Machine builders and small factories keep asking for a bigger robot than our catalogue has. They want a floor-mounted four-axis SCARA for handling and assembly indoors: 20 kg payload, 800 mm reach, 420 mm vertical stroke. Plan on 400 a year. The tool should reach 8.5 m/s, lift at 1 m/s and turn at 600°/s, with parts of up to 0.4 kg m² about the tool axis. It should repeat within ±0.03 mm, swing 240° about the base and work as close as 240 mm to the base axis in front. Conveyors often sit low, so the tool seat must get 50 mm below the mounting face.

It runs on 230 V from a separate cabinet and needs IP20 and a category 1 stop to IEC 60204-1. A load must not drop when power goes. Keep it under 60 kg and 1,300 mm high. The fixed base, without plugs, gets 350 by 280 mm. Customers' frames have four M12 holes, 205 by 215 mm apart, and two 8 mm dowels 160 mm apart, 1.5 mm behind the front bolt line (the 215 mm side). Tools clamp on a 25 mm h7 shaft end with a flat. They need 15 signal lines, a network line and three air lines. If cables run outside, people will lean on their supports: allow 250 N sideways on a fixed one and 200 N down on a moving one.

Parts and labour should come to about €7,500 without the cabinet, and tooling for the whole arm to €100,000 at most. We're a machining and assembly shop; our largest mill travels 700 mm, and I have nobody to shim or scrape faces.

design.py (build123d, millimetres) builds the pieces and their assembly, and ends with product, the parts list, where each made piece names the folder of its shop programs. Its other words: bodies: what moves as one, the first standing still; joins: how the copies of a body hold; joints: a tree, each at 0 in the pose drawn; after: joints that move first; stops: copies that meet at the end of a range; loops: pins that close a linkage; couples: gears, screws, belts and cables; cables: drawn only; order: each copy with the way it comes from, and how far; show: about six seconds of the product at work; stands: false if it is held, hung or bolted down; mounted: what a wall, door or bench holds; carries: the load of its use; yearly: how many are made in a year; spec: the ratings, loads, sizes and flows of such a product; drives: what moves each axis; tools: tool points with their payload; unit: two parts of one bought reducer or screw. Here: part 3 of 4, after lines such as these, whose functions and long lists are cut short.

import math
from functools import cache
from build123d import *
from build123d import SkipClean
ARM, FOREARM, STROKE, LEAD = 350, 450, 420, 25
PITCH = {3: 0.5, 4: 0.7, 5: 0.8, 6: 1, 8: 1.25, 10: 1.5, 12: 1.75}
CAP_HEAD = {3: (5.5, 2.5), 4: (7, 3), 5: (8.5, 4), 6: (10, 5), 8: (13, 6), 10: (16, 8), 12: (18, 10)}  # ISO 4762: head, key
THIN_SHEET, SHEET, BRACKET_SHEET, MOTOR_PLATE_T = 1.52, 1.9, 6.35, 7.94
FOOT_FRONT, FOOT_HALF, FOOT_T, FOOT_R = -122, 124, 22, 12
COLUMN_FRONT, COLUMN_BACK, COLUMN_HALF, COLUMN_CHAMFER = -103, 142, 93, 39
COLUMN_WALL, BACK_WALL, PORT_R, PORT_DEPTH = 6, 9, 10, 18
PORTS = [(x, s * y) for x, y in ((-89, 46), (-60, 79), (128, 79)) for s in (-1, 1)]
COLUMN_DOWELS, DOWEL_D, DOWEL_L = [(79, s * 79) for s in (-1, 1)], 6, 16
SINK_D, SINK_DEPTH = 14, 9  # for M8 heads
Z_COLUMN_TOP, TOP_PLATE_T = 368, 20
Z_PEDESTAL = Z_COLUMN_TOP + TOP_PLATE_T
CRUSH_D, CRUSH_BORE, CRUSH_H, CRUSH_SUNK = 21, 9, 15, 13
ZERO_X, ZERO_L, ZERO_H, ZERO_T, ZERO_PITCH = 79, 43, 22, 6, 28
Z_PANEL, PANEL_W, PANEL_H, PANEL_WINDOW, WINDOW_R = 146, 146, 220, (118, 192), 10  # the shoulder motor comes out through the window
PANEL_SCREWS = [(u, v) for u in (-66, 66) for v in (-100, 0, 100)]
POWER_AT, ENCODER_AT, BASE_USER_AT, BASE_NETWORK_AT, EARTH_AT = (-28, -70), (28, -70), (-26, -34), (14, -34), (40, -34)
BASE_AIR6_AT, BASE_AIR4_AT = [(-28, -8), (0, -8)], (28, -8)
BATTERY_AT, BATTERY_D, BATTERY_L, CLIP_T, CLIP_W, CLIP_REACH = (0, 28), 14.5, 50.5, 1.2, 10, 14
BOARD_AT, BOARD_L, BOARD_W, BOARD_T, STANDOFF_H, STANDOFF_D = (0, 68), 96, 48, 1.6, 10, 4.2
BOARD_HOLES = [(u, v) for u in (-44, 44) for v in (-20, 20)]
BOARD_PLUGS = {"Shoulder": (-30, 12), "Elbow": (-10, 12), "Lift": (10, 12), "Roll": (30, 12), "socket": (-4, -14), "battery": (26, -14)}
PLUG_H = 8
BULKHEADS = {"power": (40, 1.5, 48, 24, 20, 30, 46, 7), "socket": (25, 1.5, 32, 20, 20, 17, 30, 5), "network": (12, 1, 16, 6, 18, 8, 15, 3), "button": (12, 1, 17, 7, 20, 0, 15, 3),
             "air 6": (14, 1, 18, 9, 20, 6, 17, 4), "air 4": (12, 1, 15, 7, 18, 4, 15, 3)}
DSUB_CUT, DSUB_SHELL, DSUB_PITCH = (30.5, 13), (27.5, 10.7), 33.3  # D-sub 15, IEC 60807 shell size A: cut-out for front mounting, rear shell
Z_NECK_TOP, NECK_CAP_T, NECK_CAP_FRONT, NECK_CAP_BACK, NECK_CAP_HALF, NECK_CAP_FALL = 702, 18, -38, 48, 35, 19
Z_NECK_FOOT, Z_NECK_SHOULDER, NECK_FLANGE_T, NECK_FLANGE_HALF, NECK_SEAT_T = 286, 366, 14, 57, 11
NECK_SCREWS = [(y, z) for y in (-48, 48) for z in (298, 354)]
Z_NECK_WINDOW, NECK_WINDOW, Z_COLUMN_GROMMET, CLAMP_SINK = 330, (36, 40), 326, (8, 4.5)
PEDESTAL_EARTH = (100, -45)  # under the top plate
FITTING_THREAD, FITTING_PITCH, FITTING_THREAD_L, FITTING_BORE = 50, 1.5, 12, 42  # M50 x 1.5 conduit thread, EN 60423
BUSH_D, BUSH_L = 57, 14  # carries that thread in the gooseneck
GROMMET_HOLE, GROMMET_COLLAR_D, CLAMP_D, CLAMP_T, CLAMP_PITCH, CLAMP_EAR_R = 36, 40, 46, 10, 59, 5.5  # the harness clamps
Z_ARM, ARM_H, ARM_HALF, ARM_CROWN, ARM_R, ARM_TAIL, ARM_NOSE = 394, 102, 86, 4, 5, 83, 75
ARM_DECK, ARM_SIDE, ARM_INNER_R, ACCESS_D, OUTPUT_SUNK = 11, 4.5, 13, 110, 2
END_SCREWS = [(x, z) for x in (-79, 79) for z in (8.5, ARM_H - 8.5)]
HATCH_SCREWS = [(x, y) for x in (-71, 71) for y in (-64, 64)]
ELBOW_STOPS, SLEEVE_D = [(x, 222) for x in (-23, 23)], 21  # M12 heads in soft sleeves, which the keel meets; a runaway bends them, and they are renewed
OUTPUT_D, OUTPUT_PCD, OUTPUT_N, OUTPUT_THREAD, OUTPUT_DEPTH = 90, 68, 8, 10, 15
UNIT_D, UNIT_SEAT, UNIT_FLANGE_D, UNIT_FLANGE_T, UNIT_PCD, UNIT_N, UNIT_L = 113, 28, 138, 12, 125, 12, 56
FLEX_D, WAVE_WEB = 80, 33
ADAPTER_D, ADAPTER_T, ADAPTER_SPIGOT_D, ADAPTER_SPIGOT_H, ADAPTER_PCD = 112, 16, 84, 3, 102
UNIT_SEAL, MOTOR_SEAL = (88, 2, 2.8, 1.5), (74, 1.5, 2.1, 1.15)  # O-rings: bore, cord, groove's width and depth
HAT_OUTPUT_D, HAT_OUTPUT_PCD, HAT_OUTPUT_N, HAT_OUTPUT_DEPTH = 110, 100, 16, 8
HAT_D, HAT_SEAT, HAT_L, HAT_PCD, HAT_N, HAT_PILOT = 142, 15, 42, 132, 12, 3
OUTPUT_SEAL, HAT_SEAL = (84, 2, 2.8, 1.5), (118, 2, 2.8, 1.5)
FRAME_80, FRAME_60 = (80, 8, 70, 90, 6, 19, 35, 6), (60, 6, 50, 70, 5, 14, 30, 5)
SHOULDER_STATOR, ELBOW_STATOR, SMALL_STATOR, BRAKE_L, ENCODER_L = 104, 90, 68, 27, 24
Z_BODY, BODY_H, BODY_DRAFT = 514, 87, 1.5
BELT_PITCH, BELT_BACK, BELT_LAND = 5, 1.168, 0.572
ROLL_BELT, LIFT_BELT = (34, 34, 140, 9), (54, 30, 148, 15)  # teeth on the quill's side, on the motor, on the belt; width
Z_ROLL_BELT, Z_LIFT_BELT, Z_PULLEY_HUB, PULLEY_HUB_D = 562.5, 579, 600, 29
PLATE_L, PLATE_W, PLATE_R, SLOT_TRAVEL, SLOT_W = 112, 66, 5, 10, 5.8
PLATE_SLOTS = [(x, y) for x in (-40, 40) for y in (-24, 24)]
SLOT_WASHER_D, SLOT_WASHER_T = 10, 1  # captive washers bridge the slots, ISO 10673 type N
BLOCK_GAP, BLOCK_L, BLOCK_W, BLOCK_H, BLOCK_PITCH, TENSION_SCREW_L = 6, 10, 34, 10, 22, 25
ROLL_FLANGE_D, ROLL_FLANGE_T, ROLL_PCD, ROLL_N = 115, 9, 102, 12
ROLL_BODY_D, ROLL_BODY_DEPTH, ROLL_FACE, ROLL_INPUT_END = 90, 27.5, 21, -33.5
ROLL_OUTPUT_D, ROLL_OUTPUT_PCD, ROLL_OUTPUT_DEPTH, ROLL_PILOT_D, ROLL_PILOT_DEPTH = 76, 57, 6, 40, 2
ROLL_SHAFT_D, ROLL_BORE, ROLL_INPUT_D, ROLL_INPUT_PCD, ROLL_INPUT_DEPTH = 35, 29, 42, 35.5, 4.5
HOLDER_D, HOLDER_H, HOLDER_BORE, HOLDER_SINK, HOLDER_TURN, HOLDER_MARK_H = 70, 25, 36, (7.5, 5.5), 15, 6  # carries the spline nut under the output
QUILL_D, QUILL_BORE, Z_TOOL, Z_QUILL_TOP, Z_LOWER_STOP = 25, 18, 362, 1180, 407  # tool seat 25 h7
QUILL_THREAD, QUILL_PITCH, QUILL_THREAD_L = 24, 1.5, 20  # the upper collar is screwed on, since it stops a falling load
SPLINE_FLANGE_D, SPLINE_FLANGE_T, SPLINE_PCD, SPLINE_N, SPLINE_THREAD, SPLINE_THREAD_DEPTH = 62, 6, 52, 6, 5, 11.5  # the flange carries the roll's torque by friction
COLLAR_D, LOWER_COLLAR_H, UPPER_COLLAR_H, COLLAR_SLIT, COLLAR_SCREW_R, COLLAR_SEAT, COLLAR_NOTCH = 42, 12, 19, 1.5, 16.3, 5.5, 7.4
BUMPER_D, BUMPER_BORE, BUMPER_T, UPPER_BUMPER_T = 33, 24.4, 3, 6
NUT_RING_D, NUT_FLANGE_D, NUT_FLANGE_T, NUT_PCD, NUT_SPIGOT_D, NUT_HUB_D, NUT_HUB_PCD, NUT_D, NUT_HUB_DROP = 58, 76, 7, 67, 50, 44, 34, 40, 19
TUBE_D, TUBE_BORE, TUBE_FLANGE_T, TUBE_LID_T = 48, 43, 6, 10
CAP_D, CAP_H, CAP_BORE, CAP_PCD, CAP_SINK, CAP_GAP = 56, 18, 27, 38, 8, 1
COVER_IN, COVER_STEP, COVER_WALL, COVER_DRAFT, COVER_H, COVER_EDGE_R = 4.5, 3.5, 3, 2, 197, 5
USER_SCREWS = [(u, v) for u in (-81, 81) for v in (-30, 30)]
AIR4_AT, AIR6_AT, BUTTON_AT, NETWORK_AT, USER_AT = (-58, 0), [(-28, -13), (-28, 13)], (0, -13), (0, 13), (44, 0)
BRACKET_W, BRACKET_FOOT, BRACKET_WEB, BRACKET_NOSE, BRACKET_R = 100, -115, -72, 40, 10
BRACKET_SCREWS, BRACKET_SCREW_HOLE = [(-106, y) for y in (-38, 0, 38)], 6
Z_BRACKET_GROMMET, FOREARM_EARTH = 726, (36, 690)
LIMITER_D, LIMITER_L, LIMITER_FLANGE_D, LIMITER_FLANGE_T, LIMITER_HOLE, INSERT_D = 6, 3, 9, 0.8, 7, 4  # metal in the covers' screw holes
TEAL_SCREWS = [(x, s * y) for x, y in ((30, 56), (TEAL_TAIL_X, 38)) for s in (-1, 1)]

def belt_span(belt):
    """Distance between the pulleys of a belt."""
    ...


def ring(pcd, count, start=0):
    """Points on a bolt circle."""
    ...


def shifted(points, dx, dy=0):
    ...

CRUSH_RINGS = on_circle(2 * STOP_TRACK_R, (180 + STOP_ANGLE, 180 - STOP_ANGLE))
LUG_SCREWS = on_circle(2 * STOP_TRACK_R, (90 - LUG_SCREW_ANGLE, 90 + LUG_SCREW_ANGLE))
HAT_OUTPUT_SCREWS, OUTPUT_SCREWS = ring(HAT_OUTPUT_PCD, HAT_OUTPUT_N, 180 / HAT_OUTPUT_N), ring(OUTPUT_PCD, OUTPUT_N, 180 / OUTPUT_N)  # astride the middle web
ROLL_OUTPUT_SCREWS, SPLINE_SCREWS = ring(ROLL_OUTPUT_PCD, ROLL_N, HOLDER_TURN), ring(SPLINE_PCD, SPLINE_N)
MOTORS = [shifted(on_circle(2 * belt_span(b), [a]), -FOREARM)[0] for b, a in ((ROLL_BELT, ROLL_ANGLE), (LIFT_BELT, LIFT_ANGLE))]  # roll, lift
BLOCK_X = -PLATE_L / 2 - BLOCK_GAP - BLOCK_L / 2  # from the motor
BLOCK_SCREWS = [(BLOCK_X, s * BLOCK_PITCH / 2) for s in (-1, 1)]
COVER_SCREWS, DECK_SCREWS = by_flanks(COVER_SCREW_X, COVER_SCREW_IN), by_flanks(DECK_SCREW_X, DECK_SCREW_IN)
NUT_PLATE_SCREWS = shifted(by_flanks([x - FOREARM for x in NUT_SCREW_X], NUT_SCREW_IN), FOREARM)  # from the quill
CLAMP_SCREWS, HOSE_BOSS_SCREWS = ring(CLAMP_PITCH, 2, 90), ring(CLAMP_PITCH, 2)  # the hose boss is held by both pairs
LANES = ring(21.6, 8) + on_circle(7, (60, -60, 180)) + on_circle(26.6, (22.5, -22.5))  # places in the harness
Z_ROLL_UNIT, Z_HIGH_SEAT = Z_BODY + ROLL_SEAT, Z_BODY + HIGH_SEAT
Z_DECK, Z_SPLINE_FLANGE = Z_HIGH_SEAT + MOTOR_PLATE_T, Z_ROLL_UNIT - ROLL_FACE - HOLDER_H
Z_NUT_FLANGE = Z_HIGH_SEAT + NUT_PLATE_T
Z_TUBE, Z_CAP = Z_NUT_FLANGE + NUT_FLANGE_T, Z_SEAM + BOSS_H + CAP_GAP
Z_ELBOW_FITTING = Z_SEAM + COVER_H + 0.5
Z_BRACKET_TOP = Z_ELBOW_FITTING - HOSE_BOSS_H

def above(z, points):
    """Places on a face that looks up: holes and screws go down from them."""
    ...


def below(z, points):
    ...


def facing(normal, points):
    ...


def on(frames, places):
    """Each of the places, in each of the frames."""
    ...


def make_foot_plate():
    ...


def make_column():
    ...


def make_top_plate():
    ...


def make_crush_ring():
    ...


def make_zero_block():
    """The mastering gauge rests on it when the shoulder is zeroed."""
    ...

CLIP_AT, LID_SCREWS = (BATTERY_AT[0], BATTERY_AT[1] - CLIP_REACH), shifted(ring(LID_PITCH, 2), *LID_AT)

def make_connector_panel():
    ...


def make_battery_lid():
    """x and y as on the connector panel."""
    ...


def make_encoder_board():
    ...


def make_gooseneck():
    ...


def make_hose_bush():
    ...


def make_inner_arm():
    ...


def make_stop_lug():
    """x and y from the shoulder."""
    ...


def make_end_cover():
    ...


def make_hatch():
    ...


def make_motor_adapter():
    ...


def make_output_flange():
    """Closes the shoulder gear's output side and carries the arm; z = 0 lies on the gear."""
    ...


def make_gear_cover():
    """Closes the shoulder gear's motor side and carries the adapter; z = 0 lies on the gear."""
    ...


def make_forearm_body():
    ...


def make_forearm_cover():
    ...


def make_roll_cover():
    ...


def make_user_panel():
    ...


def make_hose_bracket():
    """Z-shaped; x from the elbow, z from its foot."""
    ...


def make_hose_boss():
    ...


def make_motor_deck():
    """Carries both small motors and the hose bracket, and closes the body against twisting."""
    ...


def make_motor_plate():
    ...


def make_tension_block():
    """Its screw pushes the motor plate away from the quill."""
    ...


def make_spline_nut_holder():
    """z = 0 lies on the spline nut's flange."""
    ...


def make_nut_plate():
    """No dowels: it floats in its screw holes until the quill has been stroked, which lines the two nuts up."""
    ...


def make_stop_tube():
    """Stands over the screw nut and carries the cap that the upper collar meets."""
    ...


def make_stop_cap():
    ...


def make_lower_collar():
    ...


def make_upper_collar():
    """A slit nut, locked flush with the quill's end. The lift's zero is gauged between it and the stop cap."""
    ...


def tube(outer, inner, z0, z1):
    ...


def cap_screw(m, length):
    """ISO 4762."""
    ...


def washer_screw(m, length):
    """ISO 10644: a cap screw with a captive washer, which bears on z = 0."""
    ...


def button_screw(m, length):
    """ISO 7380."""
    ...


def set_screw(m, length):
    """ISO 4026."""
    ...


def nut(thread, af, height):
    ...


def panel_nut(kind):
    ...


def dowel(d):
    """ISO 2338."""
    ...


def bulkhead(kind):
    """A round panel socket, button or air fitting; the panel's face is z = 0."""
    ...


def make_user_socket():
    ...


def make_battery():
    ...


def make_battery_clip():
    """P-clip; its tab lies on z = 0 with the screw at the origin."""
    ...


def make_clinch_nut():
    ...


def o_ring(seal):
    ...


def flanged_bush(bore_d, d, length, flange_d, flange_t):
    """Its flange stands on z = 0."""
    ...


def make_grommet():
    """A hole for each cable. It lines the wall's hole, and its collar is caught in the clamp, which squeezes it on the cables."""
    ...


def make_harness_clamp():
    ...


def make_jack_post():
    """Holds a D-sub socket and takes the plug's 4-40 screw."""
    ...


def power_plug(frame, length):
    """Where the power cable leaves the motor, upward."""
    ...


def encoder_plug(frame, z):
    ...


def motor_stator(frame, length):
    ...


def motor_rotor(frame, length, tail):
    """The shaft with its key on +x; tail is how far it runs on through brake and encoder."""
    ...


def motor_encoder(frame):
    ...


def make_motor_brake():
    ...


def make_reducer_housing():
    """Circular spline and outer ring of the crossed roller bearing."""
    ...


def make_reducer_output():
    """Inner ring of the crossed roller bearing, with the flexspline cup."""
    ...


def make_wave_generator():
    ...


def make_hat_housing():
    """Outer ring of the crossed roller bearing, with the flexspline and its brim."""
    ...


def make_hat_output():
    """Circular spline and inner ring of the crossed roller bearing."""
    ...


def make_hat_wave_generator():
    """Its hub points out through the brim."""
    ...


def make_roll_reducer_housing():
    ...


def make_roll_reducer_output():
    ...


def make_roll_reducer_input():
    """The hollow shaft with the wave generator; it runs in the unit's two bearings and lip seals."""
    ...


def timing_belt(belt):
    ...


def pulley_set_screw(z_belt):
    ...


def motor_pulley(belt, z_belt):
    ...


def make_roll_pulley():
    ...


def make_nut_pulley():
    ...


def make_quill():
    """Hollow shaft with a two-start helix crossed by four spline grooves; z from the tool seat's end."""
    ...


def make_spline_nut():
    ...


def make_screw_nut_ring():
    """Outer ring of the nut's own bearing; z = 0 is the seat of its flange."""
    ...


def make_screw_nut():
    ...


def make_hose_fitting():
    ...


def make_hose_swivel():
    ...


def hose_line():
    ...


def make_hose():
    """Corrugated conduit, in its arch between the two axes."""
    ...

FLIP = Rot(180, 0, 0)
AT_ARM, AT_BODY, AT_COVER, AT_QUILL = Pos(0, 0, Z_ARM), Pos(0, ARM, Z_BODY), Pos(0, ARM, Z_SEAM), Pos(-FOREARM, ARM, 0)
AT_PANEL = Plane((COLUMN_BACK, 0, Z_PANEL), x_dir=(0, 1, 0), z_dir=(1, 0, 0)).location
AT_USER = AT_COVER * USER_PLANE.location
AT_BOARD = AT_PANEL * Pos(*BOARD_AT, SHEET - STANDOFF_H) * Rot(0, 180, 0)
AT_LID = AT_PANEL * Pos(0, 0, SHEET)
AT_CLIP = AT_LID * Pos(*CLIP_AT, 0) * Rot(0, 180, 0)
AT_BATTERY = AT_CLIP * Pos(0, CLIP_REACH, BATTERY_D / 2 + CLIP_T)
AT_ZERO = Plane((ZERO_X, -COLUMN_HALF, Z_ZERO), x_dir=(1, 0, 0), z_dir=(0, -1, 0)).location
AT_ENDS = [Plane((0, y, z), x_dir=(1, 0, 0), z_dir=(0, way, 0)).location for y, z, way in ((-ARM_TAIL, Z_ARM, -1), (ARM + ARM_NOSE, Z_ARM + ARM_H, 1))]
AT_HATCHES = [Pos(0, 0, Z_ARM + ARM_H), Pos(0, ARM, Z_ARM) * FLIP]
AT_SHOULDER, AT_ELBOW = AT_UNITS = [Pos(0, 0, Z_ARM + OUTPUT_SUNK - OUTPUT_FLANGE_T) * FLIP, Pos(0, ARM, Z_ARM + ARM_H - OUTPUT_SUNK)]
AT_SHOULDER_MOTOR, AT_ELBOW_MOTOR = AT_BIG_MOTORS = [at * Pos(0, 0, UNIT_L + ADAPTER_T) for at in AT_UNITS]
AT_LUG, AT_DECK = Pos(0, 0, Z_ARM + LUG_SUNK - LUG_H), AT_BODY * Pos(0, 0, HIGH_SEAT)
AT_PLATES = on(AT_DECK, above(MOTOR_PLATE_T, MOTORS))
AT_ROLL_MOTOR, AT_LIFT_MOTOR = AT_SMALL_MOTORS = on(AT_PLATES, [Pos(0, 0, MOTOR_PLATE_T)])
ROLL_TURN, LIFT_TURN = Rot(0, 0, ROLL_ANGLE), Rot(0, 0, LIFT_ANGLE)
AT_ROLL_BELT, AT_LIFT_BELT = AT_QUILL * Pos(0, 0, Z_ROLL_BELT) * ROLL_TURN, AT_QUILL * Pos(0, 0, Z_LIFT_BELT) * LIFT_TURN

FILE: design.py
AT_ROLL_PULLEY, AT_LIFT_PULLEY = AT_ROLL_BELT * Pos(belt_span(ROLL_BELT), 0), AT_LIFT_BELT * Pos(belt_span(LIFT_BELT), 0)
AT_ROLL_UNIT, AT_NUT, AT_HOLDER = AT_QUILL * Pos(0, 0, Z_ROLL_UNIT) * FLIP, AT_QUILL * Pos(0, 0, Z_NUT_FLANGE), AT_QUILL * Pos(0, 0, Z_SPLINE_FLANGE)
AT_ELBOW_STOPS = above(Z_ARM + ARM_H, ELBOW_STOPS)
AT_FITTINGS = [Pos(0, 0, Z_NECK_TOP), Pos(0, ARM, Z_ELBOW_FITTING)]
AT_GROMMETS = [Plane(origin, x_dir=x, z_dir=z).location for origin, x, z in (((COLUMN_BACK - BACK_WALL, 0, Z_COLUMN_GROMMET), (0, 0, -1), (-1, 0, 0)),
               ((0, ARM, Z_BRACKET_TOP - BRACKET_SHEET), (1, 0, 0), (0, 0, -1)), ((BRACKET_WEB, ARM, Z_BRACKET_GROMMET), (0, 0, -1), (1, 0, 0)))]
AT_PEDESTAL_EARTH, AT_FOREARM_EARTH = below(Z_COLUMN_TOP, [PEDESTAL_EARTH])[0], facing((1, 0, 0), [(BRACKET_WEB, ARM + FOREARM_EARTH[0], FOREARM_EARTH[1])])[0]
COLLAR_TURN = Rot(0, 0, -150)
AT_LOWER_COLLAR, AT_UPPER_COLLAR = (AT_QUILL * Pos(0, 0, z) * COLLAR_TURN for z in (Z_LOWER_STOP - LOWER_COLLAR_H, Z_QUILL_TOP - UPPER_COLLAR_H))


def fittings(base, user=()):
    """Places of bulkhead fittings on the connector panel and the user panel."""
    return on(AT_PANEL, above(SHEET, base)) + on(AT_USER, above(THIN_SHEET, user))


def behind(base, user=()):
    return on(AT_PANEL, below(0, base)) + on(AT_USER, below(0, user))


NETWORKS, BUTTONS = ([BASE_NETWORK_AT], [NETWORK_AT]), ([], [BUTTON_AT])
AIR6, AIR4, DSUBS = (BASE_AIR6_AT, AIR6_AT), ([BASE_AIR4_AT], [AIR4_AT]), ([BASE_USER_AT], [USER_AT])
DSUB_SCREWS = [shifted(ring(DSUB_PITCH, 2), *at) for at in (BASE_USER_AT, USER_AT)]
AT_JACK_POSTS = on(AT_PANEL, above(SHEET + 1, DSUB_SCREWS[0])) + on(AT_USER, above(THIN_SHEET + 1, DSUB_SCREWS[1]))
AT_CLAMP_NUTS = on(AT_GROMMETS[0], above(CLAMP_T, CLAMP_SCREWS)) + on(AT_GROMMETS[2], below(-BRACKET_SHEET, CLAMP_SCREWS))
AT_LIMITERS = on(AT_COVER, above(LIMITER_L, COVER_SCREWS)) + on(AT_QUILL, below(Z_BODY - LIMITER_L, TEAL_SCREWS))

# name: thread, length, places. All that turn, hold a drive or grip thin sheet get medium thread lock, as do the pulleys' set screws; those of the plastic covers go in dry.
SCREWS = {
    "Foot screw": (8, 25, below(SINK_DEPTH, PORTS)),
    "Top plate screw": (8, 25, above(Z_PEDESTAL - SINK_DEPTH, PORTS)),
    "Zero block screw": (5, 10, on(AT_ZERO, above(ZERO_T / 2, ring(ZERO_PITCH, 2)))),
    "Gooseneck screw": (6, 20, facing((1, 0, 0), [(COLUMN_BACK + NECK_SEAT_T, y, z) for y, z in NECK_SCREWS])),
    "Connector panel screw": (4, 10, on(AT_PANEL, above(SHEET, PANEL_SCREWS))),
    "Earth and clip screw": (4, 10, on(AT_PANEL, above(SHEET, [EARTH_AT])) + on(AT_LID, above(SHEET, [CLIP_AT]))),
    "Battery lid screw": (4, 8, on(AT_LID, above(SHEET, LID_SCREWS))),
    "Harness clamp screw": (4, 20, on(AT_GROMMETS[0], below(CLAMP_SINK[1] - BACK_WALL, CLAMP_SCREWS)) + on(AT_GROMMETS[2], above(CLAMP_T, CLAMP_SCREWS))),
    "Board screw": (3, 8, on(AT_BOARD, above(BOARD_T, BOARD_HOLES))),
    "Pedestal earth screw": (4, 8, [AT_PEDESTAL_EARTH]),
    "Forearm earth screw": (4, 12, [AT_FOREARM_EARTH]),
    "Shoulder flange screw": (5, 50, on(AT_SHOULDER, above(UNIT_L, ring(HAT_PCD, HAT_N)))),
    "Shoulder output screw": (5, 40, above(Z_ARM + ARM_DECK, HAT_OUTPUT_SCREWS)),
    "Elbow flange screw": (6, 25, on(AT_ELBOW, above(UNIT_SEAT + UNIT_FLANGE_T, ring(UNIT_PCD, UNIT_N)))),
    "Elbow output screw": (OUTPUT_THREAD, 20, on(AT_ELBOW, below(OUTPUT_SUNK - ARM_DECK, OUTPUT_SCREWS))),
    "Adapter screw": (5, 25, on(AT_BIG_MOTORS, above(0, ring(ADAPTER_PCD, 4)))),
    "Large motor screw": (6, 16, on(AT_BIG_MOTORS, above(FRAME_80[1], ring(FRAME_80[3], 4, 45)))),
    "Wave generator screw with thread lock": (6, 16, on(AT_UNITS, below(WAVE_WEB, [(0, 0)]))),
    "Stop lug screw": (8, 16, on(AT_LUG, below(SINK_DEPTH, LUG_SCREWS))),
    "Elbow stop screw": (12, 16, AT_ELBOW_STOPS),
    "End cover screw with thread lock": (5, 10, on(AT_ENDS, above(SHEET, END_SCREWS))),
    "Hatch screw with thread lock": (5, 10, on(AT_HATCHES, above(SHEET, HATCH_SCREWS))),
    "Roll reducer screw": (4, 20, on(AT_ROLL_UNIT, above(ROLL_FLANGE_T, ring(ROLL_PCD, ROLL_N)))),
    "Roll pulley screw": (3, 8, on(AT_ROLL_BELT, above(ROLL_BELT[3] / 2 - 1.5, ring(ROLL_INPUT_PCD, 6)))),
    "Holder screw": (4, 25, on(AT_HOLDER, below(HOLDER_SINK[1], ROLL_OUTPUT_SCREWS))),
    "Spline nut screw": (SPLINE_THREAD, 16, on(AT_HOLDER, below(-SPLINE_FLANGE_T, SPLINE_SCREWS))),
    "Deck screw": (5, 20, on(AT_DECK, above(MOTOR_PLATE_T, DECK_SCREWS))),
    "Small motor screw": (5, 12, on(AT_SMALL_MOTORS, above(FRAME_60[1], ring(FRAME_60[3], 4, 45)))),
    "Motor plate screw": (5, 16, on(AT_SMALL_MOTORS, above(0, PLATE_SLOTS))),
    "Tension block screw": (4, 16, on(AT_PLATES, above(BLOCK_H, BLOCK_SCREWS))),
    "Tension screw": (4, TENSION_SCREW_L, on(AT_PLATES, facing((-1, 0, 0), [(-PLATE_L / 2 - TENSION_SCREW_L, 0, BLOCK_H / 2)]))),
    "Nut plate screw": (5, 20, on(AT_NUT, above(0, NUT_PLATE_SCREWS))),
    "Nut flange screw": (4, 25, on(AT_QUILL, above(Z_TUBE + TUBE_FLANGE_T, ring(NUT_PCD, 6)))),
    "Nut pulley screw": (4, 12, on(AT_NUT * LIFT_TURN, below(-NUT_HUB_DROP - 6, ring(NUT_HUB_PCD, 6)))),
    "Stop cap screw": (3, 16, on(AT_QUILL, above(Z_CAP + CAP_H - CAP_SINK, ring(CAP_PCD, 3)))),
    "Bracket screw with thread lock": (5, 16, on(AT_DECK, above(MOTOR_PLATE_T + BRACKET_SHEET, BRACKET_SCREWS))),
    "Hose boss screw with thread lock": (4, 12, on(AT_GROMMETS[1], above(0, HOSE_BOSS_SCREWS))),
    "Boss and clamp screw with thread lock": (4, 25, on(AT_GROMMETS[1], above(CLAMP_T, CLAMP_SCREWS))),
    "Cover screw": (4, 10, on(AT_LIMITERS[:4], [Pos(0, 0, LIMITER_FLANGE_T)])),
    "Collar screw": (4, 12, [at * facing((0, -1, 0), [(COLLAR_SCREW_R, -COLLAR_SEAT, h / 2)])[0] for at, h in ((AT_LOWER_COLLAR, LOWER_COLLAR_H), (AT_UPPER_COLLAR, UPPER_COLLAR_H))]),
}


def screws(name, kind=cap_screw):
    m, length, places = SCREWS[name]
    return [place * kind(m, length) for place in places]


if __name__ == "__main__":
    adapter, end_cover, hatch, motor_plate, block, crush = make_motor_adapter(), make_end_cover(), make_hatch(), make_motor_plate(), make_tension_block(), make_crush_ring()
    assembly = Compound(children=[
        Pos() * make_foot_plate(),  # Foot plate-1
        Pos(0, 0, FOOT_T) * make_column(),  # Column-1
        Pos(0, 0, Z_COLUMN_TOP) * make_top_plate(),  # Top plate-1
        *[Pos(x, y, z - DOWEL_L / 2) * dowel(DOWEL_D) for z in (FOOT_T, Z_COLUMN_TOP) for x, y in COLUMN_DOWELS],  # Column dowel
        AT_ZERO * make_zero_block(),  # Zero block-1
        Pos() * make_gooseneck(),  # Gooseneck-1
        Pos(0, 0, Z_NECK_TOP - BUSH_L) * make_hose_bush(),  # Hose bush-1
        AT_PANEL * make_connector_panel(),  # Connector panel-1
        AT_LID * make_battery_lid(),  # Battery lid-1
        *[at * make_clinch_nut() for at in behind(LID_SCREWS)],  # Clinch nut
        *[at * bulkhead("power") for at in fittings([POWER_AT])],  # Power socket
        *[at * bulkhead("socket") for at in fittings([ENCODER_AT])],  # Encoder socket
        *[at * panel_nut("power") for at in behind([POWER_AT])],  # Panel nut M40
        *[at * panel_nut("socket") for at in behind([ENCODER_AT])],  # Panel nut M25
        *[at * bulkhead("network") for at in fittings(*NETWORKS)],  # Network socket
        *[at * bulkhead("air 4") for at in fittings(*AIR4)],  # Air fitting 4
        *[at * bulkhead("button") for at in fittings(*BUTTONS)],  # Brake release button
        *[at * panel_nut("network") for at in behind(*NETWORKS) + behind(*AIR4) + behind(*BUTTONS)],  # Panel nut M12
        *[at * bulkhead("air 6") for at in fittings(*AIR6)],  # Air fitting 6
        *[at * panel_nut("air 6") for at in behind(*AIR6)],  # Panel nut M14
        *[at * make_user_socket() for at in fittings(*DSUBS)],  # User socket
        *[at * Rot(0, 0, 30) * nut(3, 5.5, 2.4) for at in behind(*DSUB_SCREWS)],  # Nut M3
        *[at * make_jack_post() for at in AT_JACK_POSTS],  # Jack post
        *[at * flanged_bush(3, INSERT_D, COVER_WALL, 7, 1) for at in on(AT_USER, below(-COVER_WALL, USER_SCREWS))],  # Cover insert
        *[at * flanged_bush(4.3, LIMITER_D, LIMITER_L, LIMITER_FLANGE_D, LIMITER_FLANGE_T) for at in AT_LIMITERS],  # Compression limiter
        *[at * make_grommet() for at in AT_GROMMETS],  # Harness grommet
        *[at * make_harness_clamp() for at in AT_GROMMETS],  # Harness clamp
        *[at * nut(4, 7, 3.2) for at in behind([EARTH_AT]) + on(AT_CLIP, above(2 * CLIP_T, [(0, 0)])) + on(AT_FOREARM_EARTH, below(-BRACKET_SHEET, [(0, 0)])) + AT_CLAMP_NUTS],  # Nut M4
        *[at * tube(STANDOFF_D, 3, 0, STANDOFF_H) for at in on(AT_PANEL, below(SHEET, shifted(BOARD_HOLES, *BOARD_AT)))],  # Standoff
        AT_BOARD * make_encoder_board(),  # Encoder board-1
        AT_CLIP * make_battery_clip(),  # Battery clip-1
        AT_BATTERY * make_battery(),  # Encoder battery-1
        AT_SHOULDER * make_hat_housing(),  # Shoulder reducer housing-1
        AT_SHOULDER * make_hat_output(),  # Shoulder reducer output-1
        AT_SHOULDER * make_hat_wave_generator(),  # Shoulder wave generator-1
        AT_SHOULDER * make_output_flange(),  # Output flange-1
        AT_SHOULDER * Pos(0, 0, -OUTPUT_SEAL[3] / 2) * o_ring(OUTPUT_SEAL),  # Output O-ring-1
        AT_SHOULDER * Pos(0, 0, HAT_L) * make_gear_cover(),  # Gear cover-1
        AT_SHOULDER * Pos(0, 0, HAT_L + HAT_SEAL[3] / 2) * o_ring(HAT_SEAL),  # Gear cover O-ring-1
        AT_SHOULDER_MOTOR * motor_stator(FRAME_80, SHOULDER_STATOR),  # Shoulder motor stator-1

        AT_SHOULDER_MOTOR * motor_rotor(FRAME_80, SHOULDER_STATOR, 12),  # Shoulder motor rotor-1
        AT_SHOULDER_MOTOR * Pos(0, 0, SHOULDER_STATOR) * motor_encoder(FRAME_80),  # Shoulder encoder-1
        *[at * Pos(0, 0, UNIT_L) * adapter for at in AT_UNITS],  # Motor adapter
        *[at * Pos(0, 0, UNIT_L + UNIT_SEAL[3] / 2) * o_ring(UNIT_SEAL) for at in AT_UNITS],  # Adapter O-ring
        *[at * Pos(0, 0, -MOTOR_SEAL[3] / 2) * o_ring(MOTOR_SEAL) for at in AT_BIG_MOTORS],  # Motor O-ring
        *[at * crush for at in above(Z_PEDESTAL - CRUSH_SUNK, CRUSH_RINGS)],  # Crush ring
        AT_LUG * make_stop_lug(),  # Stop lug-1
        *[at * tube(SLEEVE_D, CAP_HEAD[12][0] - 0.4, 0, 12) for at in AT_ELBOW_STOPS],  # Stop sleeve
        AT_ARM * make_inner_arm(),  # Inner arm-1
        *[at * end_cover for at in AT_ENDS],  # End cover
        *[at * hatch for at in AT_HATCHES],  # Hatch
        AT_ELBOW * make_reducer_housing(),  # Elbow reducer housing-1
        AT_ELBOW * make_reducer_output(),  # Elbow reducer output-1
        AT_ELBOW * make_wave_generator(),  # Elbow wave generator-1
        AT_ELBOW_MOTOR * motor_stator(FRAME_80, ELBOW_STATOR),  # Elbow motor stator-1
        AT_ELBOW_MOTOR * motor_rotor(FRAME_80, ELBOW_STATOR, 12),  # Elbow motor rotor-1
        AT_ELBOW_MOTOR * Pos(0, 0, ELBOW_STATOR) * motor_encoder(FRAME_80),  # Elbow encoder-1
        AT_BODY * make_forearm_body(),  # Forearm body-1
        AT_DECK * make_motor_deck(),  # Motor deck-1
        *[at * motor_plate for at in AT_PLATES],  # Motor plate
        *[at * Pos(BLOCK_X, 0, 0) * block for at in AT_PLATES],  # Tension block
        AT_ROLL_MOTOR * motor_stator(FRAME_60, SMALL_STATOR),  # Roll motor stator-1
        AT_ROLL_MOTOR * ROLL_TURN * motor_rotor(FRAME_60, SMALL_STATOR, BRAKE_L + 12),  # Roll motor rotor-1
        AT_ROLL_MOTOR * Pos(0, 0, SMALL_STATOR) * make_motor_brake(),  # Roll brake-1
        AT_ROLL_MOTOR * Pos(0, 0, SMALL_STATOR + BRAKE_L) * motor_encoder(FRAME_60),  # Roll encoder-1
        AT_ROLL_PULLEY * motor_pulley(ROLL_BELT, Z_ROLL_BELT),  # Roll motor pulley-1
        AT_ROLL_BELT * timing_belt(ROLL_BELT),  # Roll belt-1
        AT_ROLL_BELT * make_roll_pulley(),  # Roll pulley-1
        AT_ROLL_UNIT * make_roll_reducer_housing(),  # Roll reducer housing-1
        AT_ROLL_UNIT * make_roll_reducer_output(),  # Roll reducer output-1
        AT_ROLL_UNIT * ROLL_TURN.inverse() * make_roll_reducer_input(),  # Roll reducer input-1
        AT_HOLDER * make_spline_nut_holder(),  # Spline nut holder-1
        AT_HOLDER * make_spline_nut(),  # Spline nut-1
        AT_LIFT_MOTOR * motor_stator(FRAME_60, SMALL_STATOR),  # Lift motor stator-1
        AT_LIFT_MOTOR * LIFT_TURN * motor_rotor(FRAME_60, SMALL_STATOR, BRAKE_L + 12),  # Lift motor rotor-1
        AT_LIFT_MOTOR * Pos(0, 0, SMALL_STATOR) * make_motor_brake(),  # Lift brake-1
        AT_LIFT_MOTOR * Pos(0, 0, SMALL_STATOR + BRAKE_L) * motor_encoder(FRAME_60),  # Lift encoder-1
        AT_LIFT_PULLEY * motor_pulley(LIFT_BELT, Z_LIFT_BELT),  # Lift motor pulley-1
        *[at * pulley_set_screw(z)[0] * Pos(0, 0, -0.5) * set_screw(4, 5) for at, z in ((AT_ROLL_PULLEY, Z_ROLL_BELT), (AT_LIFT_PULLEY, Z_LIFT_BELT))],  # Pulley set screw
        AT_LIFT_BELT * timing_belt(LIFT_BELT),  # Lift belt-1
        AT_LIFT_BELT * make_nut_pulley(),  # Nut pulley-1
        AT_QUILL * Pos(0, 0, Z_HIGH_SEAT) * make_nut_plate(),  # Nut plate-1
        AT_NUT * make_screw_nut_ring(),  # Screw nut bearing ring-1
        AT_NUT * LIFT_TURN * make_screw_nut(),  # Ball screw nut-1
        AT_QUILL * Pos(0, 0, Z_TUBE) * make_stop_tube(),  # Stop tube-1
        AT_QUILL * Pos(0, 0, Z_CAP) * make_stop_cap(),  # Stop cap-1
        AT_QUILL * Pos(0, 0, Z_TOOL) * make_quill(),  # Quill-1
        AT_LOWER_COLLAR * make_lower_collar(),  # Lower collar-1
        AT_UPPER_COLLAR * make_upper_collar(),  # Upper collar-1
        AT_LOWER_COLLAR * Pos(0, 0, LOWER_COLLAR_H) * tube(BUMPER_D, BUMPER_BORE, 0, BUMPER_T),  # Lower bumper-1
        AT_UPPER_COLLAR * tube(BUMPER_D, BUMPER_BORE, -UPPER_BUMPER_T, 0),  # Upper bumper-1
        AT_DECK * Pos(0, 0, MOTOR_PLATE_T) * make_hose_bracket(),  # Hose bracket-1
        Pos(0, ARM, Z_BRACKET_TOP) * make_hose_boss(),  # Hose boss-1
        AT_COVER * make_forearm_cover(),  # Forearm cover-1
        AT_USER * make_user_panel(),  # User panel-1
        *[at * button_screw(3, 6) for at in on(AT_USER, above(THIN_SHEET, USER_SCREWS))],  # User panel screw
        AT_QUILL * Pos(0, 0, Z_BODY) * make_roll_cover(),  # Roll cover-1
        *[at * button_screw(4, 10) for at in on(AT_LIMITERS[4:], [Pos(0, 0, LIMITER_FLANGE_T)])],  # Roll cover screw
        *[at * Rot(0, 0, 30) * make_hose_fitting() for at in AT_FITTINGS],  # Hose fitting
        *[at * make_hose_swivel() for at in AT_FITTINGS],  # Hose swivel
        Pos() * make_hose(),  # Hose-1
        *screws("Foot screw"),  # Foot screw
        *screws("Top plate screw"),  # Top plate screw
        *screws("Zero block screw"),  # Zero block screw
        *screws("Gooseneck screw"),  # Gooseneck screw
        *screws("Connector panel screw"),  # Connector panel screw
        *screws("Earth and clip screw"),  # Earth and clip screw
        *screws("Battery lid screw"),  # Battery lid screw
        *screws("Harness clamp screw"),  # Harness clamp screw
        *screws("Board screw"),  # Board screw
        *screws("Pedestal earth screw"),  # Pedestal earth screw
        *screws("Forearm earth screw"),  # Forearm earth screw
        *screws("Shoulder flange screw"),  # Shoulder flange screw
        *screws("Shoulder output screw"),  # Shoulder output screw
        *screws("Elbow flange screw"),  # Elbow flange screw
        *screws("Elbow output screw"),  # Elbow output screw
        *screws("Adapter screw"),  # Adapter screw
        *screws("Large motor screw"),  # Large motor screw
        *screws("Wave generator screw with thread lock"),  # Wave generator screw with thread lock
        *screws("Stop lug screw"),  # Stop lug screw
        *screws("Elbow stop screw"),  # Elbow stop screw
        *screws("End cover screw with thread lock"),  # End cover screw with thread lock
        *screws("Hatch screw with thread lock"),  # Hatch screw with thread lock
        *screws("Roll reducer screw"),  # Roll reducer screw
        *screws("Roll pulley screw"),  # Roll pulley screw
        *screws("Holder screw"),  # Holder screw
        *screws("Spline nut screw"),  # Spline nut screw
        *screws("Deck screw"),  # Deck screw
        *screws("Small motor screw"),  # Small motor screw
        *screws("Motor plate screw", washer_screw),  # Motor plate screw
        *screws("Tension block screw"),  # Tension block screw
        *screws("Tension screw"),  # Tension screw
        *screws("Nut plate screw"),  # Nut plate screw
        *screws("Nut flange screw"),  # Nut flange screw
        *screws("Nut pulley screw"),  # Nut pulley screw
        *screws("Stop cap screw"),  # Stop cap screw
        *screws("Bracket screw with thread lock"),  # Bracket screw with thread lock
        *screws("Hose boss screw with thread lock"),  # Hose boss screw with thread lock
        *screws("Boss and clamp screw with thread lock"),  # Boss and clamp screw with thread lock
        *screws("Cover screw"),  # Cover screw
        *screws("Collar screw"),  # Collar screw
    ])


# ================================================================ product
def copies(name, first, last=None):
    return [f"{name}-{k}" for k in range(first, (last or first) + 1)]


def every(name):
    return copies(name, 1, len(SCREWS[name][2]))


def half(name, which):
    """The first (0) or second (1) half of a set of screws."""
    count = len(SCREWS[name][2]) // 2
    return every(name)[which * count:(which + 1) * count]


def one(*names):
    return [f"{name}-1" for name in names]


def made(name, material, finish):
    return {name: {"folder": name.lower().replace(" ", "_"), "material": material, "finish": finish}}


def bought(what, material, finish, grams, **more):
    return {"bought": what, "material": material, "finish": finish, "grams": grams, **more}


def tapped(m, places, depth, pitch=None, male=False):
    return [{"male": male, "d": m, "pitch": pitch or PITCH[m], "from": point(p), "to": point(p * Pos(0, 0, -depth))} for p in places]


def point(place):
    return [round(v, 3) for v in place.position]


def with_washer(name, grams):
    m, length, _ = SCREWS[name]
    return {name: bought(f"cap screw M{m} x {length}, 10.9, with captive washer {SLOT_WASHER_D} x {SLOT_WASHER_T}, ISO 10644", "steel", "zinc steel", grams, threads=tapped(m, [Pos()], length - SLOT_WASHER_T, male=True))}


def fitting(what, kind, grams, finish="nickel"):
    thread, pitch, _, _, length = BULKHEADS[kind][:5]
    return bought(what, "brass", finish, grams, threads=tapped(thread, [Pos()], length, pitch, True))


def fitting_nut(kind, grams):
    thread, pitch, height = *BULKHEADS[kind][:2], BULKHEADS[kind][7]
    return bought(f"panel lock nut M{thread} x {pitch}", "brass", "nickel", grams, threads=tapped(thread, [Pos(0, 0, height)], height, pitch))


def servo(axis, what, frame, grams, braked):
    end = {"threads": tapped(6, below(-frame[6], [(0, 0)]), 16)} if frame == FRAME_80 else {}
    return {f"{axis} motor stator": bought(what, "steel", "black paint", grams[0]), f"{axis} motor rotor": bought(what, "steel", "bright steel", grams[1], **end),
            f"{axis} encoder": bought(what, "PA6-GF30", "dark grey plastic", grams[2]), **({f"{axis} brake": bought(what, "steel", "grey steel", grams[3])} if braked else {})}


def pulley(teeth, width, bored, grams, z_belt=None):
    screw = {"threads": tapped(4, pulley_set_screw(z_belt), 5.4)} if z_belt else {}
    return bought(f"configured toothed pulley, 5M profile, {teeth} grooves for a {width} wide belt, two flanges, {bored}", "aluminium", "aluminium", grams, **screw)


def belt(sizes, grams):
    return bought(f"timing belt HTD 5M, 5 mm pitch, {sizes[3]} wide, endless, {sizes[2] * BELT_PITCH} long", "rubber", "black rubber", grams, flexible=True)


WHITE, TEAL = "#ececee paint", "#1fa5a8 plastic"
PLATE, EXTRUDED, CAST, STEEL_SHEET, LIGHT_SHEET = "aluminium 6061-T6", "aluminium 6063-T6", "aluminium A356", "steel DC01", "aluminium 5052-H32"
SMALL_SERVO = "AC servo motor 60 mm, 400 W, 1.27 N m, 6000 rpm, with 24 V spring brake 1.5 N m and 23 bit absolute encoder"
SHOULDER_UNIT = "strain wave reducer, hat unit 32, 80 to 1, 118 N m, with crossed roller bearing for 580 N m and lip seal"
ELBOW_UNIT = "strain wave reducer, unit 32, 50 to 1, 76 N m, with crossed roller bearing and lip seal"
ROLL_UNIT = "strain wave reducer, hollow unit 25, 50 to 1, 39 N m, bore 29"
BALL_SCREW = "ball screw spline 25 x 25, a matched set: hollow shaft 818 long, rotary nut in its flanged double-row bearing, flanged spline nut with retained balls"
SWIVEL = "swivel conduit fitting M50 x 1.5, for conduit of 60 outside"
CLAMP = "split cable entry frame with strain relief, for hole 36, with a multi-hole insert"  # the joint of its halves and the insert's slits are left undrawn

PIECES = {
    **made("Foot plate", PLATE, WHITE), **made("Column", EXTRUDED, WHITE), **made("Top plate", PLATE, WHITE), **made("Zero block", PLATE, WHITE),
    **made("Gooseneck", CAST, WHITE), **made("Connector panel", STEEL_SHEET, WHITE), **made("Encoder board", "FR4", "green"),
    **made("Inner arm", EXTRUDED, WHITE), **made("End cover", LIGHT_SHEET, WHITE), **made("Hatch", LIGHT_SHEET, WHITE), **made("Motor adapter", PLATE, "anodised aluminium"),
    **made("Forearm body", CAST, WHITE), **made("Forearm cover", "PC-ABS", "#ececee plastic"), **made("Roll cover", "ABS", TEAL), **made("User panel", LIGHT_SHEET, WHITE),
    **made("Motor plate", PLATE, "aluminium"), **made("Tension block", PLATE, "aluminium"), **made("Motor deck", PLATE, "aluminium"),
    **made("Output flange", PLATE, "black anodised aluminium"), **made("Gear cover", PLATE, "anodised aluminium"), **made("Spline nut holder", PLATE, "anodised aluminium"),
    **made("Stop lug", "steel C45", "zinc steel"), **made("Crush ring", "mild steel S235", "zinc steel"), **made("Hose bush", PLATE, "anodised aluminium"), **made("Battery lid", STEEL_SHEET, WHITE),
    **made("Nut plate", PLATE, "anodised aluminium"), **made("Stop tube", PLATE, "anodised aluminium"), **made("Stop cap", PLATE, WHITE),
    **made("Lower collar", "steel C45", "nickel"), **made("Upper collar", "steel C45", "nickel"), **made("Hose bracket", LIGHT_SHEET, "aluminium"), **made("Hose boss", PLATE, "anodised aluminium"),
    **servo("Shoulder", "AC servo motor 80 mm, 1000 W, 3.18 N m, 6000 rpm, with shaft oil seal and 23 bit absolute encoder", FRAME_80, (1850, 650, 120), False),
    **servo("Elbow", "AC servo motor 80 mm, 750 W, 2.39 N m, 6000 rpm, with shaft oil seal and 23 bit absolute encoder", FRAME_80, (1520, 560, 120), False),
    **servo("Lift", SMALL_SERVO, FRAME_60, (760, 290, 80, 350), True), **servo("Roll", SMALL_SERVO, FRAME_60, (760, 290, 80, 350), True),
    "Shoulder reducer housing": bought(SHOULDER_UNIT, "alloy steel", "blackened steel", 1400),
    "Shoulder reducer output": bought(SHOULDER_UNIT, "bearing steel", "bright steel", 1100, threads=tapped(5, below(HAT_SEAT, HAT_OUTPUT_SCREWS), HAT_OUTPUT_DEPTH)),
    "Shoulder wave generator": bought(SHOULDER_UNIT, "alloy steel", "bright steel", 550),
    "Elbow reducer housing": bought(ELBOW_UNIT, "alloy steel", "blackened steel", 1750, threads=tapped(5, above(UNIT_L, ring(ADAPTER_PCD, 4)), 12)),
    "Elbow reducer output": bought(ELBOW_UNIT, "bearing steel", "bright steel", 1050, threads=tapped(OUTPUT_THREAD, below(0, OUTPUT_SCREWS), OUTPUT_DEPTH)),
    "Elbow wave generator": bought(ELBOW_UNIT, "alloy steel", "bright steel", 400),
    "Roll reducer housing": bought(ROLL_UNIT, "alloy steel", "grey steel", 1428),
    "Roll reducer output": bought(ROLL_UNIT, "bearing steel", "bright steel", 420, threads=tapped(4, above(ROLL_FACE, ROLL_OUTPUT_SCREWS), ROLL_OUTPUT_DEPTH)),
    "Roll reducer input": bought(ROLL_UNIT, "alloy steel", "bright steel", 200, threads=tapped(3, below(ROLL_INPUT_END, ring(ROLL_INPUT_PCD, 6)), ROLL_INPUT_DEPTH)),
    "Quill": bought(BALL_SCREW, "hardened shaft steel", "bright steel", 1350, threads=tapped(QUILL_THREAD, [Pos(0, 0, Z_QUILL_TOP - Z_TOOL)], QUILL_THREAD_L, QUILL_PITCH, True)),
    "Ball screw nut": bought(BALL_SCREW, "bearing steel", "bright steel", 480, threads=tapped(4, below(-NUT_HUB_DROP, ring(NUT_HUB_PCD, 6)), 8)),
    "Screw nut bearing ring": bought(BALL_SCREW, "bearing steel", "bright steel", 240),
    "Spline nut": bought(BALL_SCREW, "bearing steel", "bright steel", 540),
    "Roll motor pulley": pulley(ROLL_BELT[1], ROLL_BELT[3], "long hub, bore 14, keyway", 100, Z_ROLL_BELT), "Roll pulley": pulley(ROLL_BELT[0], ROLL_BELT[3], "recess 42, six holes", 40),
    "Lift motor pulley": pulley(LIFT_BELT[1], LIFT_BELT[3], "bore 14, keyway", 90, Z_LIFT_BELT), "Nut pulley": pulley(LIFT_BELT[0], LIFT_BELT[3], "webbed, six holes", 165),
    "Roll belt": belt(ROLL_BELT, 21), "Lift belt": belt(LIFT_BELT, 38),
    "Hose": bought("corrugated polyamide conduit, trade size 2, 60 outside", "PA6", "black plastic", 260),
    "Hose fitting": bought(SWIVEL, "aluminium", "chrome", 130, threads=tapped(FITTING_THREAD, [Pos()], FITTING_THREAD_L, FITTING_PITCH, True)),
    "Hose swivel": bought(SWIVEL, "aluminium", "chrome", 45),
    "Stop sleeve": bought("polyurethane sleeve 17.6 x 21 x 12, 90 Shore A", "TPU", "light grey plastic", 1.5),
    "Lower bumper": bought("rubber bumper washer 24.4 x 33 x 3", "rubber", "black rubber", 1.5), "Upper bumper": bought("rubber bumper washer 24.4 x 33 x 6", "rubber", "dark grey rubber", 3),
    **{name: {"bought": f"ORING {seal[0]}x{seal[1]}", "material": "rubber NBR"} for name, seal in (("Adapter O-ring", UNIT_SEAL), ("Motor O-ring", MOTOR_SEAL), ("Output O-ring", OUTPUT_SEAL), ("Gear cover O-ring", HAT_SEAL))},
    "Harness clamp": bought(CLAMP, "PA6-GF30", "black plastic", 9), "Harness grommet": bought(CLAMP, "rubber", "black rubber", 14),
    "Compression limiter": bought("flanged compression limiter for M4, 6 x 3", "steel", "zinc steel", 0.6),
    "Cover insert": bought("flanged knurled heat-set insert M3, for hole 4", "brass", "brass", 0.4, threads=tapped(3, [Pos(0, 0, 1)], COVER_WALL + 1)),
    "Jack post": bought("D-sub jack post 4-40, 5 across flats, stud M3 x 8", "brass", "nickel", 1, threads=tapped(3, [Pos()], 8, male=True)),
    "Power socket": fitting("circular power connector M40, 18 poles and earth, 500 V 23 A, keyed", "power", 170),
    "Encoder socket": fitting("circular signal connector M25, 12 poles, keyed", "socket", 70),
    "Network socket": fitting("circular connector M12, 8 poles, X-coded, keyed", "network", 14),
    "Brake release button": fitting("panel push button 12 mm, momentary, 24 V 2 A", "button", 12),
    "Air fitting 6": fitting("bulkhead push-in union, 6 mm tube, M14 x 1", "air 6", 20), "Air fitting 4": fitting("bulkhead push-in union, 4 mm tube, M12 x 1", "air 4", 14),
    "User socket": bought("D-sub socket, 15 poles, solder cups", "steel", "nickel", 8),
    "Panel nut M40": fitting_nut("power", 32), "Panel nut M25": fitting_nut("socket", 11), "Panel nut M12": fitting_nut("network", 2), "Panel nut M14": fitting_nut("air 6", 3),
    "Encoder battery": bought("lithium primary cell ER14505, 3.6 V 2.4 Ah, with lead and keyed plug", "steel", "purple plastic", 19),
    "Battery clip": bought("P-clip, nylon, for 14.5, hole 4.5", "PA6", "white plastic", 1, flexible=True),
    "Standoff": {"bought": f"STANDOFF M3x{STANDOFF_H}"}, "Nut M3": {"bought": "ISO4032 M3"}, "Nut M4": {"bought": "ISO4032 M4"}, "Clinch nut": {"bought": "CLINCH M4"},
    "Column dowel": {"bought": f"ISO2338 {DOWEL_D}x{DOWEL_L}"},
    "Pulley set screw": {"bought": "ISO4026 M4x5"}, "User panel screw": {"bought": "ISO7380 M3x6"}, "Roll cover screw": {"bought": "ISO7380 M4x10"},
    **{name: {"bought": f"ISO4762 M{m}x{length}", "finish": "zinc steel"} for name, (m, length, _) in SCREWS.items()},
    **with_washer("Motor plate screw", 4.8),
}

USER_FITTINGS = ["Network socket-2", "Air fitting 4-2", "Brake release button-1", *copies("Air fitting 6", 3, 4), "User socket-2"]
USER_NUTS = ["Panel nut M12-2", *copies("Panel nut M12", 4, 5), *copies("Panel nut M14", 3, 4), *copies("Nut M3", 3, 4)]
BODIES = {
    "base": one("Foot plate"),
    "inner arm": [*one("Inner arm", "Shoulder reducer output", "Output flange", "Output O-ring", "Elbow reducer output", "Stop lug"),
                  *[c for name in ("End cover", "Hatch", "Stop sleeve") for c in copies(name, 1, 2)],
                  *[c for name in ("Stop lug screw", "Elbow stop screw", "Shoulder output screw", "Elbow output screw", "End cover screw with thread lock", "Hatch screw with thread lock") for c in every(name)]],
    "forearm": [*one("Forearm body", "Elbow reducer housing", "Elbow motor stator", "Elbow encoder", "Roll motor stator", "Roll brake", "Roll encoder", "Lift motor stator", "Lift brake", "Lift encoder",
                     "Roll belt", "Lift belt", "Motor deck", "Roll reducer housing", "Nut plate", "Screw nut bearing ring", "Stop tube", "Stop cap", "Hose bracket", "Hose boss",
                     "Forearm cover", "User panel", "Roll cover"), "Motor adapter-2", "Adapter O-ring-2", "Motor O-ring-2", "Hose fitting-2", *USER_FITTINGS, *USER_NUTS,
                *copies("Jack post", 3, 4), *copies("Cover insert", 1, 4), *copies("Compression limiter", 1, 8), *copies("Harness grommet", 2, 3), *copies("Harness clamp", 2, 3),
                "Forearm earth screw-1", "Nut M4-3", *copies("Nut M4", 6, 7), *copies("Motor plate", 1, 2), *copies("Tension block", 1, 2),
                *copies("User panel screw", 1, 4), *copies("Roll cover screw", 1, 4),
                *[c for name in ("Harness clamp screw", "Adapter screw", "Large motor screw") for c in half(name, 1)],
                *[c for name in ("Elbow flange screw", "Roll reducer screw", "Deck screw", "Small motor screw", "Motor plate screw", "Tension block screw", "Tension screw", "Nut plate screw", "Nut flange screw",
                                 "Stop cap screw", "Bracket screw with thread lock", "Hose boss screw with thread lock", "Boss and clamp screw with thread lock", "Cover screw") for c in every(name)]],
    "spline nut": [*one("Spline nut", "Spline nut holder", "Roll reducer output"), *every("Holder screw"), *every("Spline nut screw")],
    "quill": [*one("Quill", "Lower collar", "Upper collar"), *one("Lower bumper", "Upper bumper"), *every("Collar screw")],
    "hose": ["Hose-1", *copies("Hose swivel", 1, 2)],
    "shoulder rotor": [*one("Shoulder motor rotor", "Shoulder wave generator"), "Wave generator screw with thread lock-1"],
    "elbow rotor": [*one("Elbow motor rotor", "Elbow wave generator"), "Wave generator screw with thread lock-2"],
    "roll input": [*one("Roll reducer input", "Roll pulley"), *every("Roll pulley screw")],
    "roll rotor": [*one("Roll motor rotor", "Roll motor pulley"), "Pulley set screw-1"],
    "screw nut": [*one("Ball screw nut", "Nut pulley"), *every("Nut pulley screw")],
    "lift rotor": [*one("Lift motor rotor", "Lift motor pulley"), "Pulley set screw-2"],
}


def hinge(name, parent, child, place, limits=None):
    return {"name": name, "type": "hinge", "on": parent, "moves": child, "at": point(place), "axis": [0, 0, 1], **({"range": limits} if limits else {})}


# ---------------------------------------------------------------- cables
def way(body, frame, points):
    return [[body, point(frame * Pos(*p))] for p in points]


def harness(lane):
    """From inside the column, up the gooseneck and over the hose; lane is the place in the bundle, (across x, across y) at the shoulder fitting."""
    a, b = lane
    neck = [(118, Z_COLUMN_GROMMET, -90), (142, Z_COLUMN_GROMMET, -90), (161, 334, -45), (170.5, 358, 0), (170.5, 400, 0), (170.5, 480, 0), (166, 540, 5), (157, 575, 28), (135, 593, 57), (80, 623, 59),
            (36, 644, 58), (6, 664, 30), (0, 690, 0), (0, 720, 0)]
    line, start = hose_line(), [(x + a * math.cos(math.radians(turn)), b, z + a * math.sin(math.radians(turn))) for x, z, turn in neck]
    arch = [line.position_at(k / 14) + Vector(a, 0, 0) + line.tangent_at(k / 14).cross(Vector(1, 0, 0)) * b for k in range(15)]
    return way("base", Pos(), start) + way("hose", Pos(), [tuple(p) for p in arch]) + way("forearm", Pos(a, ARM - b, 0), [(0, 0, Z_ELBOW_FITTING + 15), (0, 0, Z_BRACKET_TOP + 4), (0, 0, Z_BRACKET_TOP - 19)])


def from_panel(at, length, lane, out):
    """From the back of a fitting on the connector panel, out past the board and up to the gooseneck's window."""
    x = COLUMN_BACK + SHEET - length
    return way("base", Pos(), [(x, at[0], Z_PANEL + at[1]), (x - 12, at[0], Z_PANEL + at[1]), (out, at[0], Z_PANEL + at[1] + 34), (out, (at[0] + lane[1]) / 2, 250), (out + 6, lane[1], 300 - lane[0])])


def through_bracket(lane):
    a, b = lane
    return way("forearm", Pos(0, ARM, 0), [(-12 + a * 0.7, -b, 738 - a * 0.7), *[(BRACKET_WEB + dx, -b, Z_BRACKET_GROMMET - a) for dx in (30, 10, -12)]])


def to_plug(body, motor, plug, lead=26):
    x, y, z = plug
    return way(body, motor, [(x, y, z + lead), (x, y, z)])


def to_user(at, length):
    return way("forearm", AT_USER, [(at[0] + 7, at[1], -length - 14), (*at, THIN_SHEET - length)])


def cable(d, finish, *parts):
    return {"d": d, "finish": finish, "through": [p for part in parts for p in part]}


SMALL_PLUGS = power_plug(FRAME_60, SMALL_STATOR), encoder_plug(FRAME_60, SMALL_STATOR + BRAKE_L)
POWER, SIGNAL, AIR, EARTH = "orange rubber", "green rubber", "blue plastic", "yellow green plastic"


def from_board(name, lead=14):
    return way("base", AT_BOARD, [(*BOARD_PLUGS[name], BOARD_T + PLUG_H), (*BOARD_PLUGS[name], BOARD_T + PLUG_H + lead)])


def up_from_board(name, lane):
    u = -BOARD_PLUGS[name][0]
    return from_board(name, 10) + way("base", Pos(), [(96, u, 252), (100, lane[1], 302 - lane[0])])


def power_pin(k):
    return shifted(ring(16, 4, 45), *POWER_AT)[k]


def in_forearm(*points):
    return way("forearm", Pos(0, ARM, 0), points)


def between_motors(z):
    """Through the gap between lift and roll motor."""
    return in_forearm(*[(MOTORS[0][0] + dx, 0, z) for dx in (42, 0, -34)])


# Rails, all from the controller's cabinet, which is left out:
#   230 V servo outputs, by the power socket's 23 A contacts, fused in the drives. Each drive limits its current to what gives the gear's peak torque:
#     shoulder 5.8 A (10 A at most) and elbow 4.4 A (10.5 A) in 4 x 0.75 mm2, lift 2.8 A (6.7 A) and roll 2.8 A (6.2 A) in 4 x 0.5; the fourth core earths the motor
#     The lift's rated force at full reach puts 515 N m on the shoulder's bearing; the controller allows more force only where the reach is shorter, up to that bearing's 580 N m
#   24 V 1 A brake outputs, by the power socket: a pair in the lift and in the roll motor's cable, 0.3 A each; the release button feeds the lift brake from a third pair
#   Earth, 1.5 mm2, from the power socket to the panel's stud, and on to the pedestal, the forearm and the user panel, each on masked, bare metal; the inner arm holds no wire
#   5 V 0.6 A and four RS-485 pairs, by the encoder socket to the encoder board, and on to each encoder
#   3.6 V from the battery, through the encoder board, keeps the four turn counts while the cabinet is off
#   The stop button is on the cabinet and its pendant, and gives a category 1 stop (IEC 60204-1): the drives brake all axes at their current limits, 0.4 s at the longest,
#     then two channels cut their torque, and the brakes drop on standing shafts. If power fails, relays in the drives short each motor's phases through resistors, which brakes it
#   User lines: 15 cores of 24 V 1 A, a network cable, air tubes of 6, 6 and 4 mm, from panel to panel
# Each cable ends on its socket or stud; the mating plugs, ring lugs and the service loops behind both panels are left undrawn
CABLES = [
    cable(7, POWER, way("base", AT_PANEL, [(*power_pin(0), SHEET - 20), (*power_pin(0), -42)]), way("base", Pos(), [(62, -6, 104), (47, 10, 150)]),
          to_plug("base", AT_SHOULDER_MOTOR, power_plug(FRAME_80, SHOULDER_STATOR))),
    cable(5, SIGNAL, from_board("Shoulder"), way("base", Pos(), [(84, 14, 194), (72, -4, 152), (51, -10, 145)]), to_plug("base", AT_SHOULDER_MOTOR, encoder_plug(FRAME_80, SHOULDER_STATOR), 20)),
    cable(7, SIGNAL, way("base", AT_PANEL, [(*ENCODER_AT, SHEET - 20), (*ENCODER_AT, -36), (26, -34, -72), (14, 20, -70), (5, 50, -48)]), from_board("socket", 10)[::-1]),
    cable(2, "red plastic", way("base", AT_BATTERY, [(BATTERY_L / 2, 0, 0), (BATTERY_L / 2 + 8, 0, 3), (BATTERY_L / 2 + 9, 10, 19)]), from_board("battery", 7)[::-1]),
    cable(3, EARTH, way("base", AT_PANEL, [(*power_pin(3), SHEET - 20), (*power_pin(3), -30), (4, -52, -44), (EARTH_AT[0] - 3, EARTH_AT[1] - 2, -28), (*EARTH_AT, SHEET - 10)])),
    cable(3, EARTH, way("base", AT_PANEL, [(*EARTH_AT, SHEET - 10), (*EARTH_AT, -22), (44, 0, -50), (20, 130, -74), (-40, 180, -48)]), way("base", AT_PEDESTAL_EARTH, [(0, 0, 22), (0, 0, 4)])),
    cable(3, EARTH, from_panel(EARTH_AT, 10, LANES[11], 100), harness(LANES[11]), way("forearm", Pos(0, ARM, 0), [(8, 4, 730), (-20, 30, 698)]), way("forearm", AT_FOREARM_EARTH, [(0, 0, 22), (0, 0, 4)])),
    cable(3, EARTH, way("forearm", AT_FOREARM_EARTH, [(0, 0, -12), (0, 0, -28)]), in_forearm((-135, 14, 730), (-195, 6, 733)), to_user(DSUB_SCREWS[1][0], 7)),
    cable(6, POWER, from_panel(power_pin(1), 20, LANES[0], 84), harness(LANES[0]), in_forearm((30, -7, 725)), to_plug("forearm", AT_ELBOW_MOTOR, power_plug(FRAME_80, ELBOW_STATOR), 34)),
    cable(6, POWER, from_panel(power_pin(2), 20, LANES[7], 76), harness(LANES[7]), through_bracket(LANES[7]), in_forearm((-128, 18, 716)), to_plug("forearm", AT_LIFT_MOTOR, SMALL_PLUGS[0], 18)),
    cable(6, POWER, from_panel(POWER_AT, 20, LANES[1], 68), harness(LANES[1]), through_bracket(LANES[1]), in_forearm((-128, -36, 716)), to_plug("forearm", AT_ROLL_MOTOR, SMALL_PLUGS[0], 18)),
    cable(5, SIGNAL, up_from_board("Elbow", LANES[2]), harness(LANES[2]), in_forearm((24, 2, 730)), to_plug("forearm", AT_ELBOW_MOTOR, encoder_plug(FRAME_80, ELBOW_STATOR))),
    cable(5, SIGNAL, up_from_board("Lift", LANES[9]), harness(LANES[9]), through_bracket(LANES[9]), in_forearm((-112, 18, 738), (-138, 38, 749)), to_plug("forearm", AT_LIFT_MOTOR, SMALL_PLUGS[1], 14)),
    cable(5, SIGNAL, up_from_board("Roll", LANES[8]), harness(LANES[8]), through_bracket(LANES[8]), in_forearm((-112, -12, 738), (-137, -21, 749)), to_plug("forearm", AT_ROLL_MOTOR, SMALL_PLUGS[1], 14)),
    cable(6, "grey rubber", from_panel(BASE_USER_AT, 10, LANES[4], 92), harness(LANES[4]), through_bracket(LANES[4]), in_forearm((-140, 0, 735), (-188, 0, 730)), to_user(USER_AT, 10)),
    cable(5, "grey rubber", from_panel(BASE_NETWORK_AT, 18, LANES[6], 76), harness(LANES[6]), through_bracket(LANES[6]), between_motors(716), to_user(NETWORK_AT, 18)),
    cable(6, AIR, from_panel(BASE_AIR6_AT[0], 20, LANES[3], 94), harness(LANES[3]), through_bracket(LANES[3]), between_motors(703), to_user(AIR6_AT[0], 20)),
    cable(6, AIR, from_panel(BASE_AIR6_AT[1], 20, LANES[5], 86), harness(LANES[5]), through_bracket(LANES[5]), between_motors(709.5), to_user(AIR6_AT[1], 20)),
    cable(4, AIR, from_panel(BASE_AIR4_AT, 18, LANES[10], 92), harness(LANES[10]), through_bracket(LANES[10]), between_motors(697), in_forearm((-280, 0, 689)), to_user(AIR4_AT, 18)),
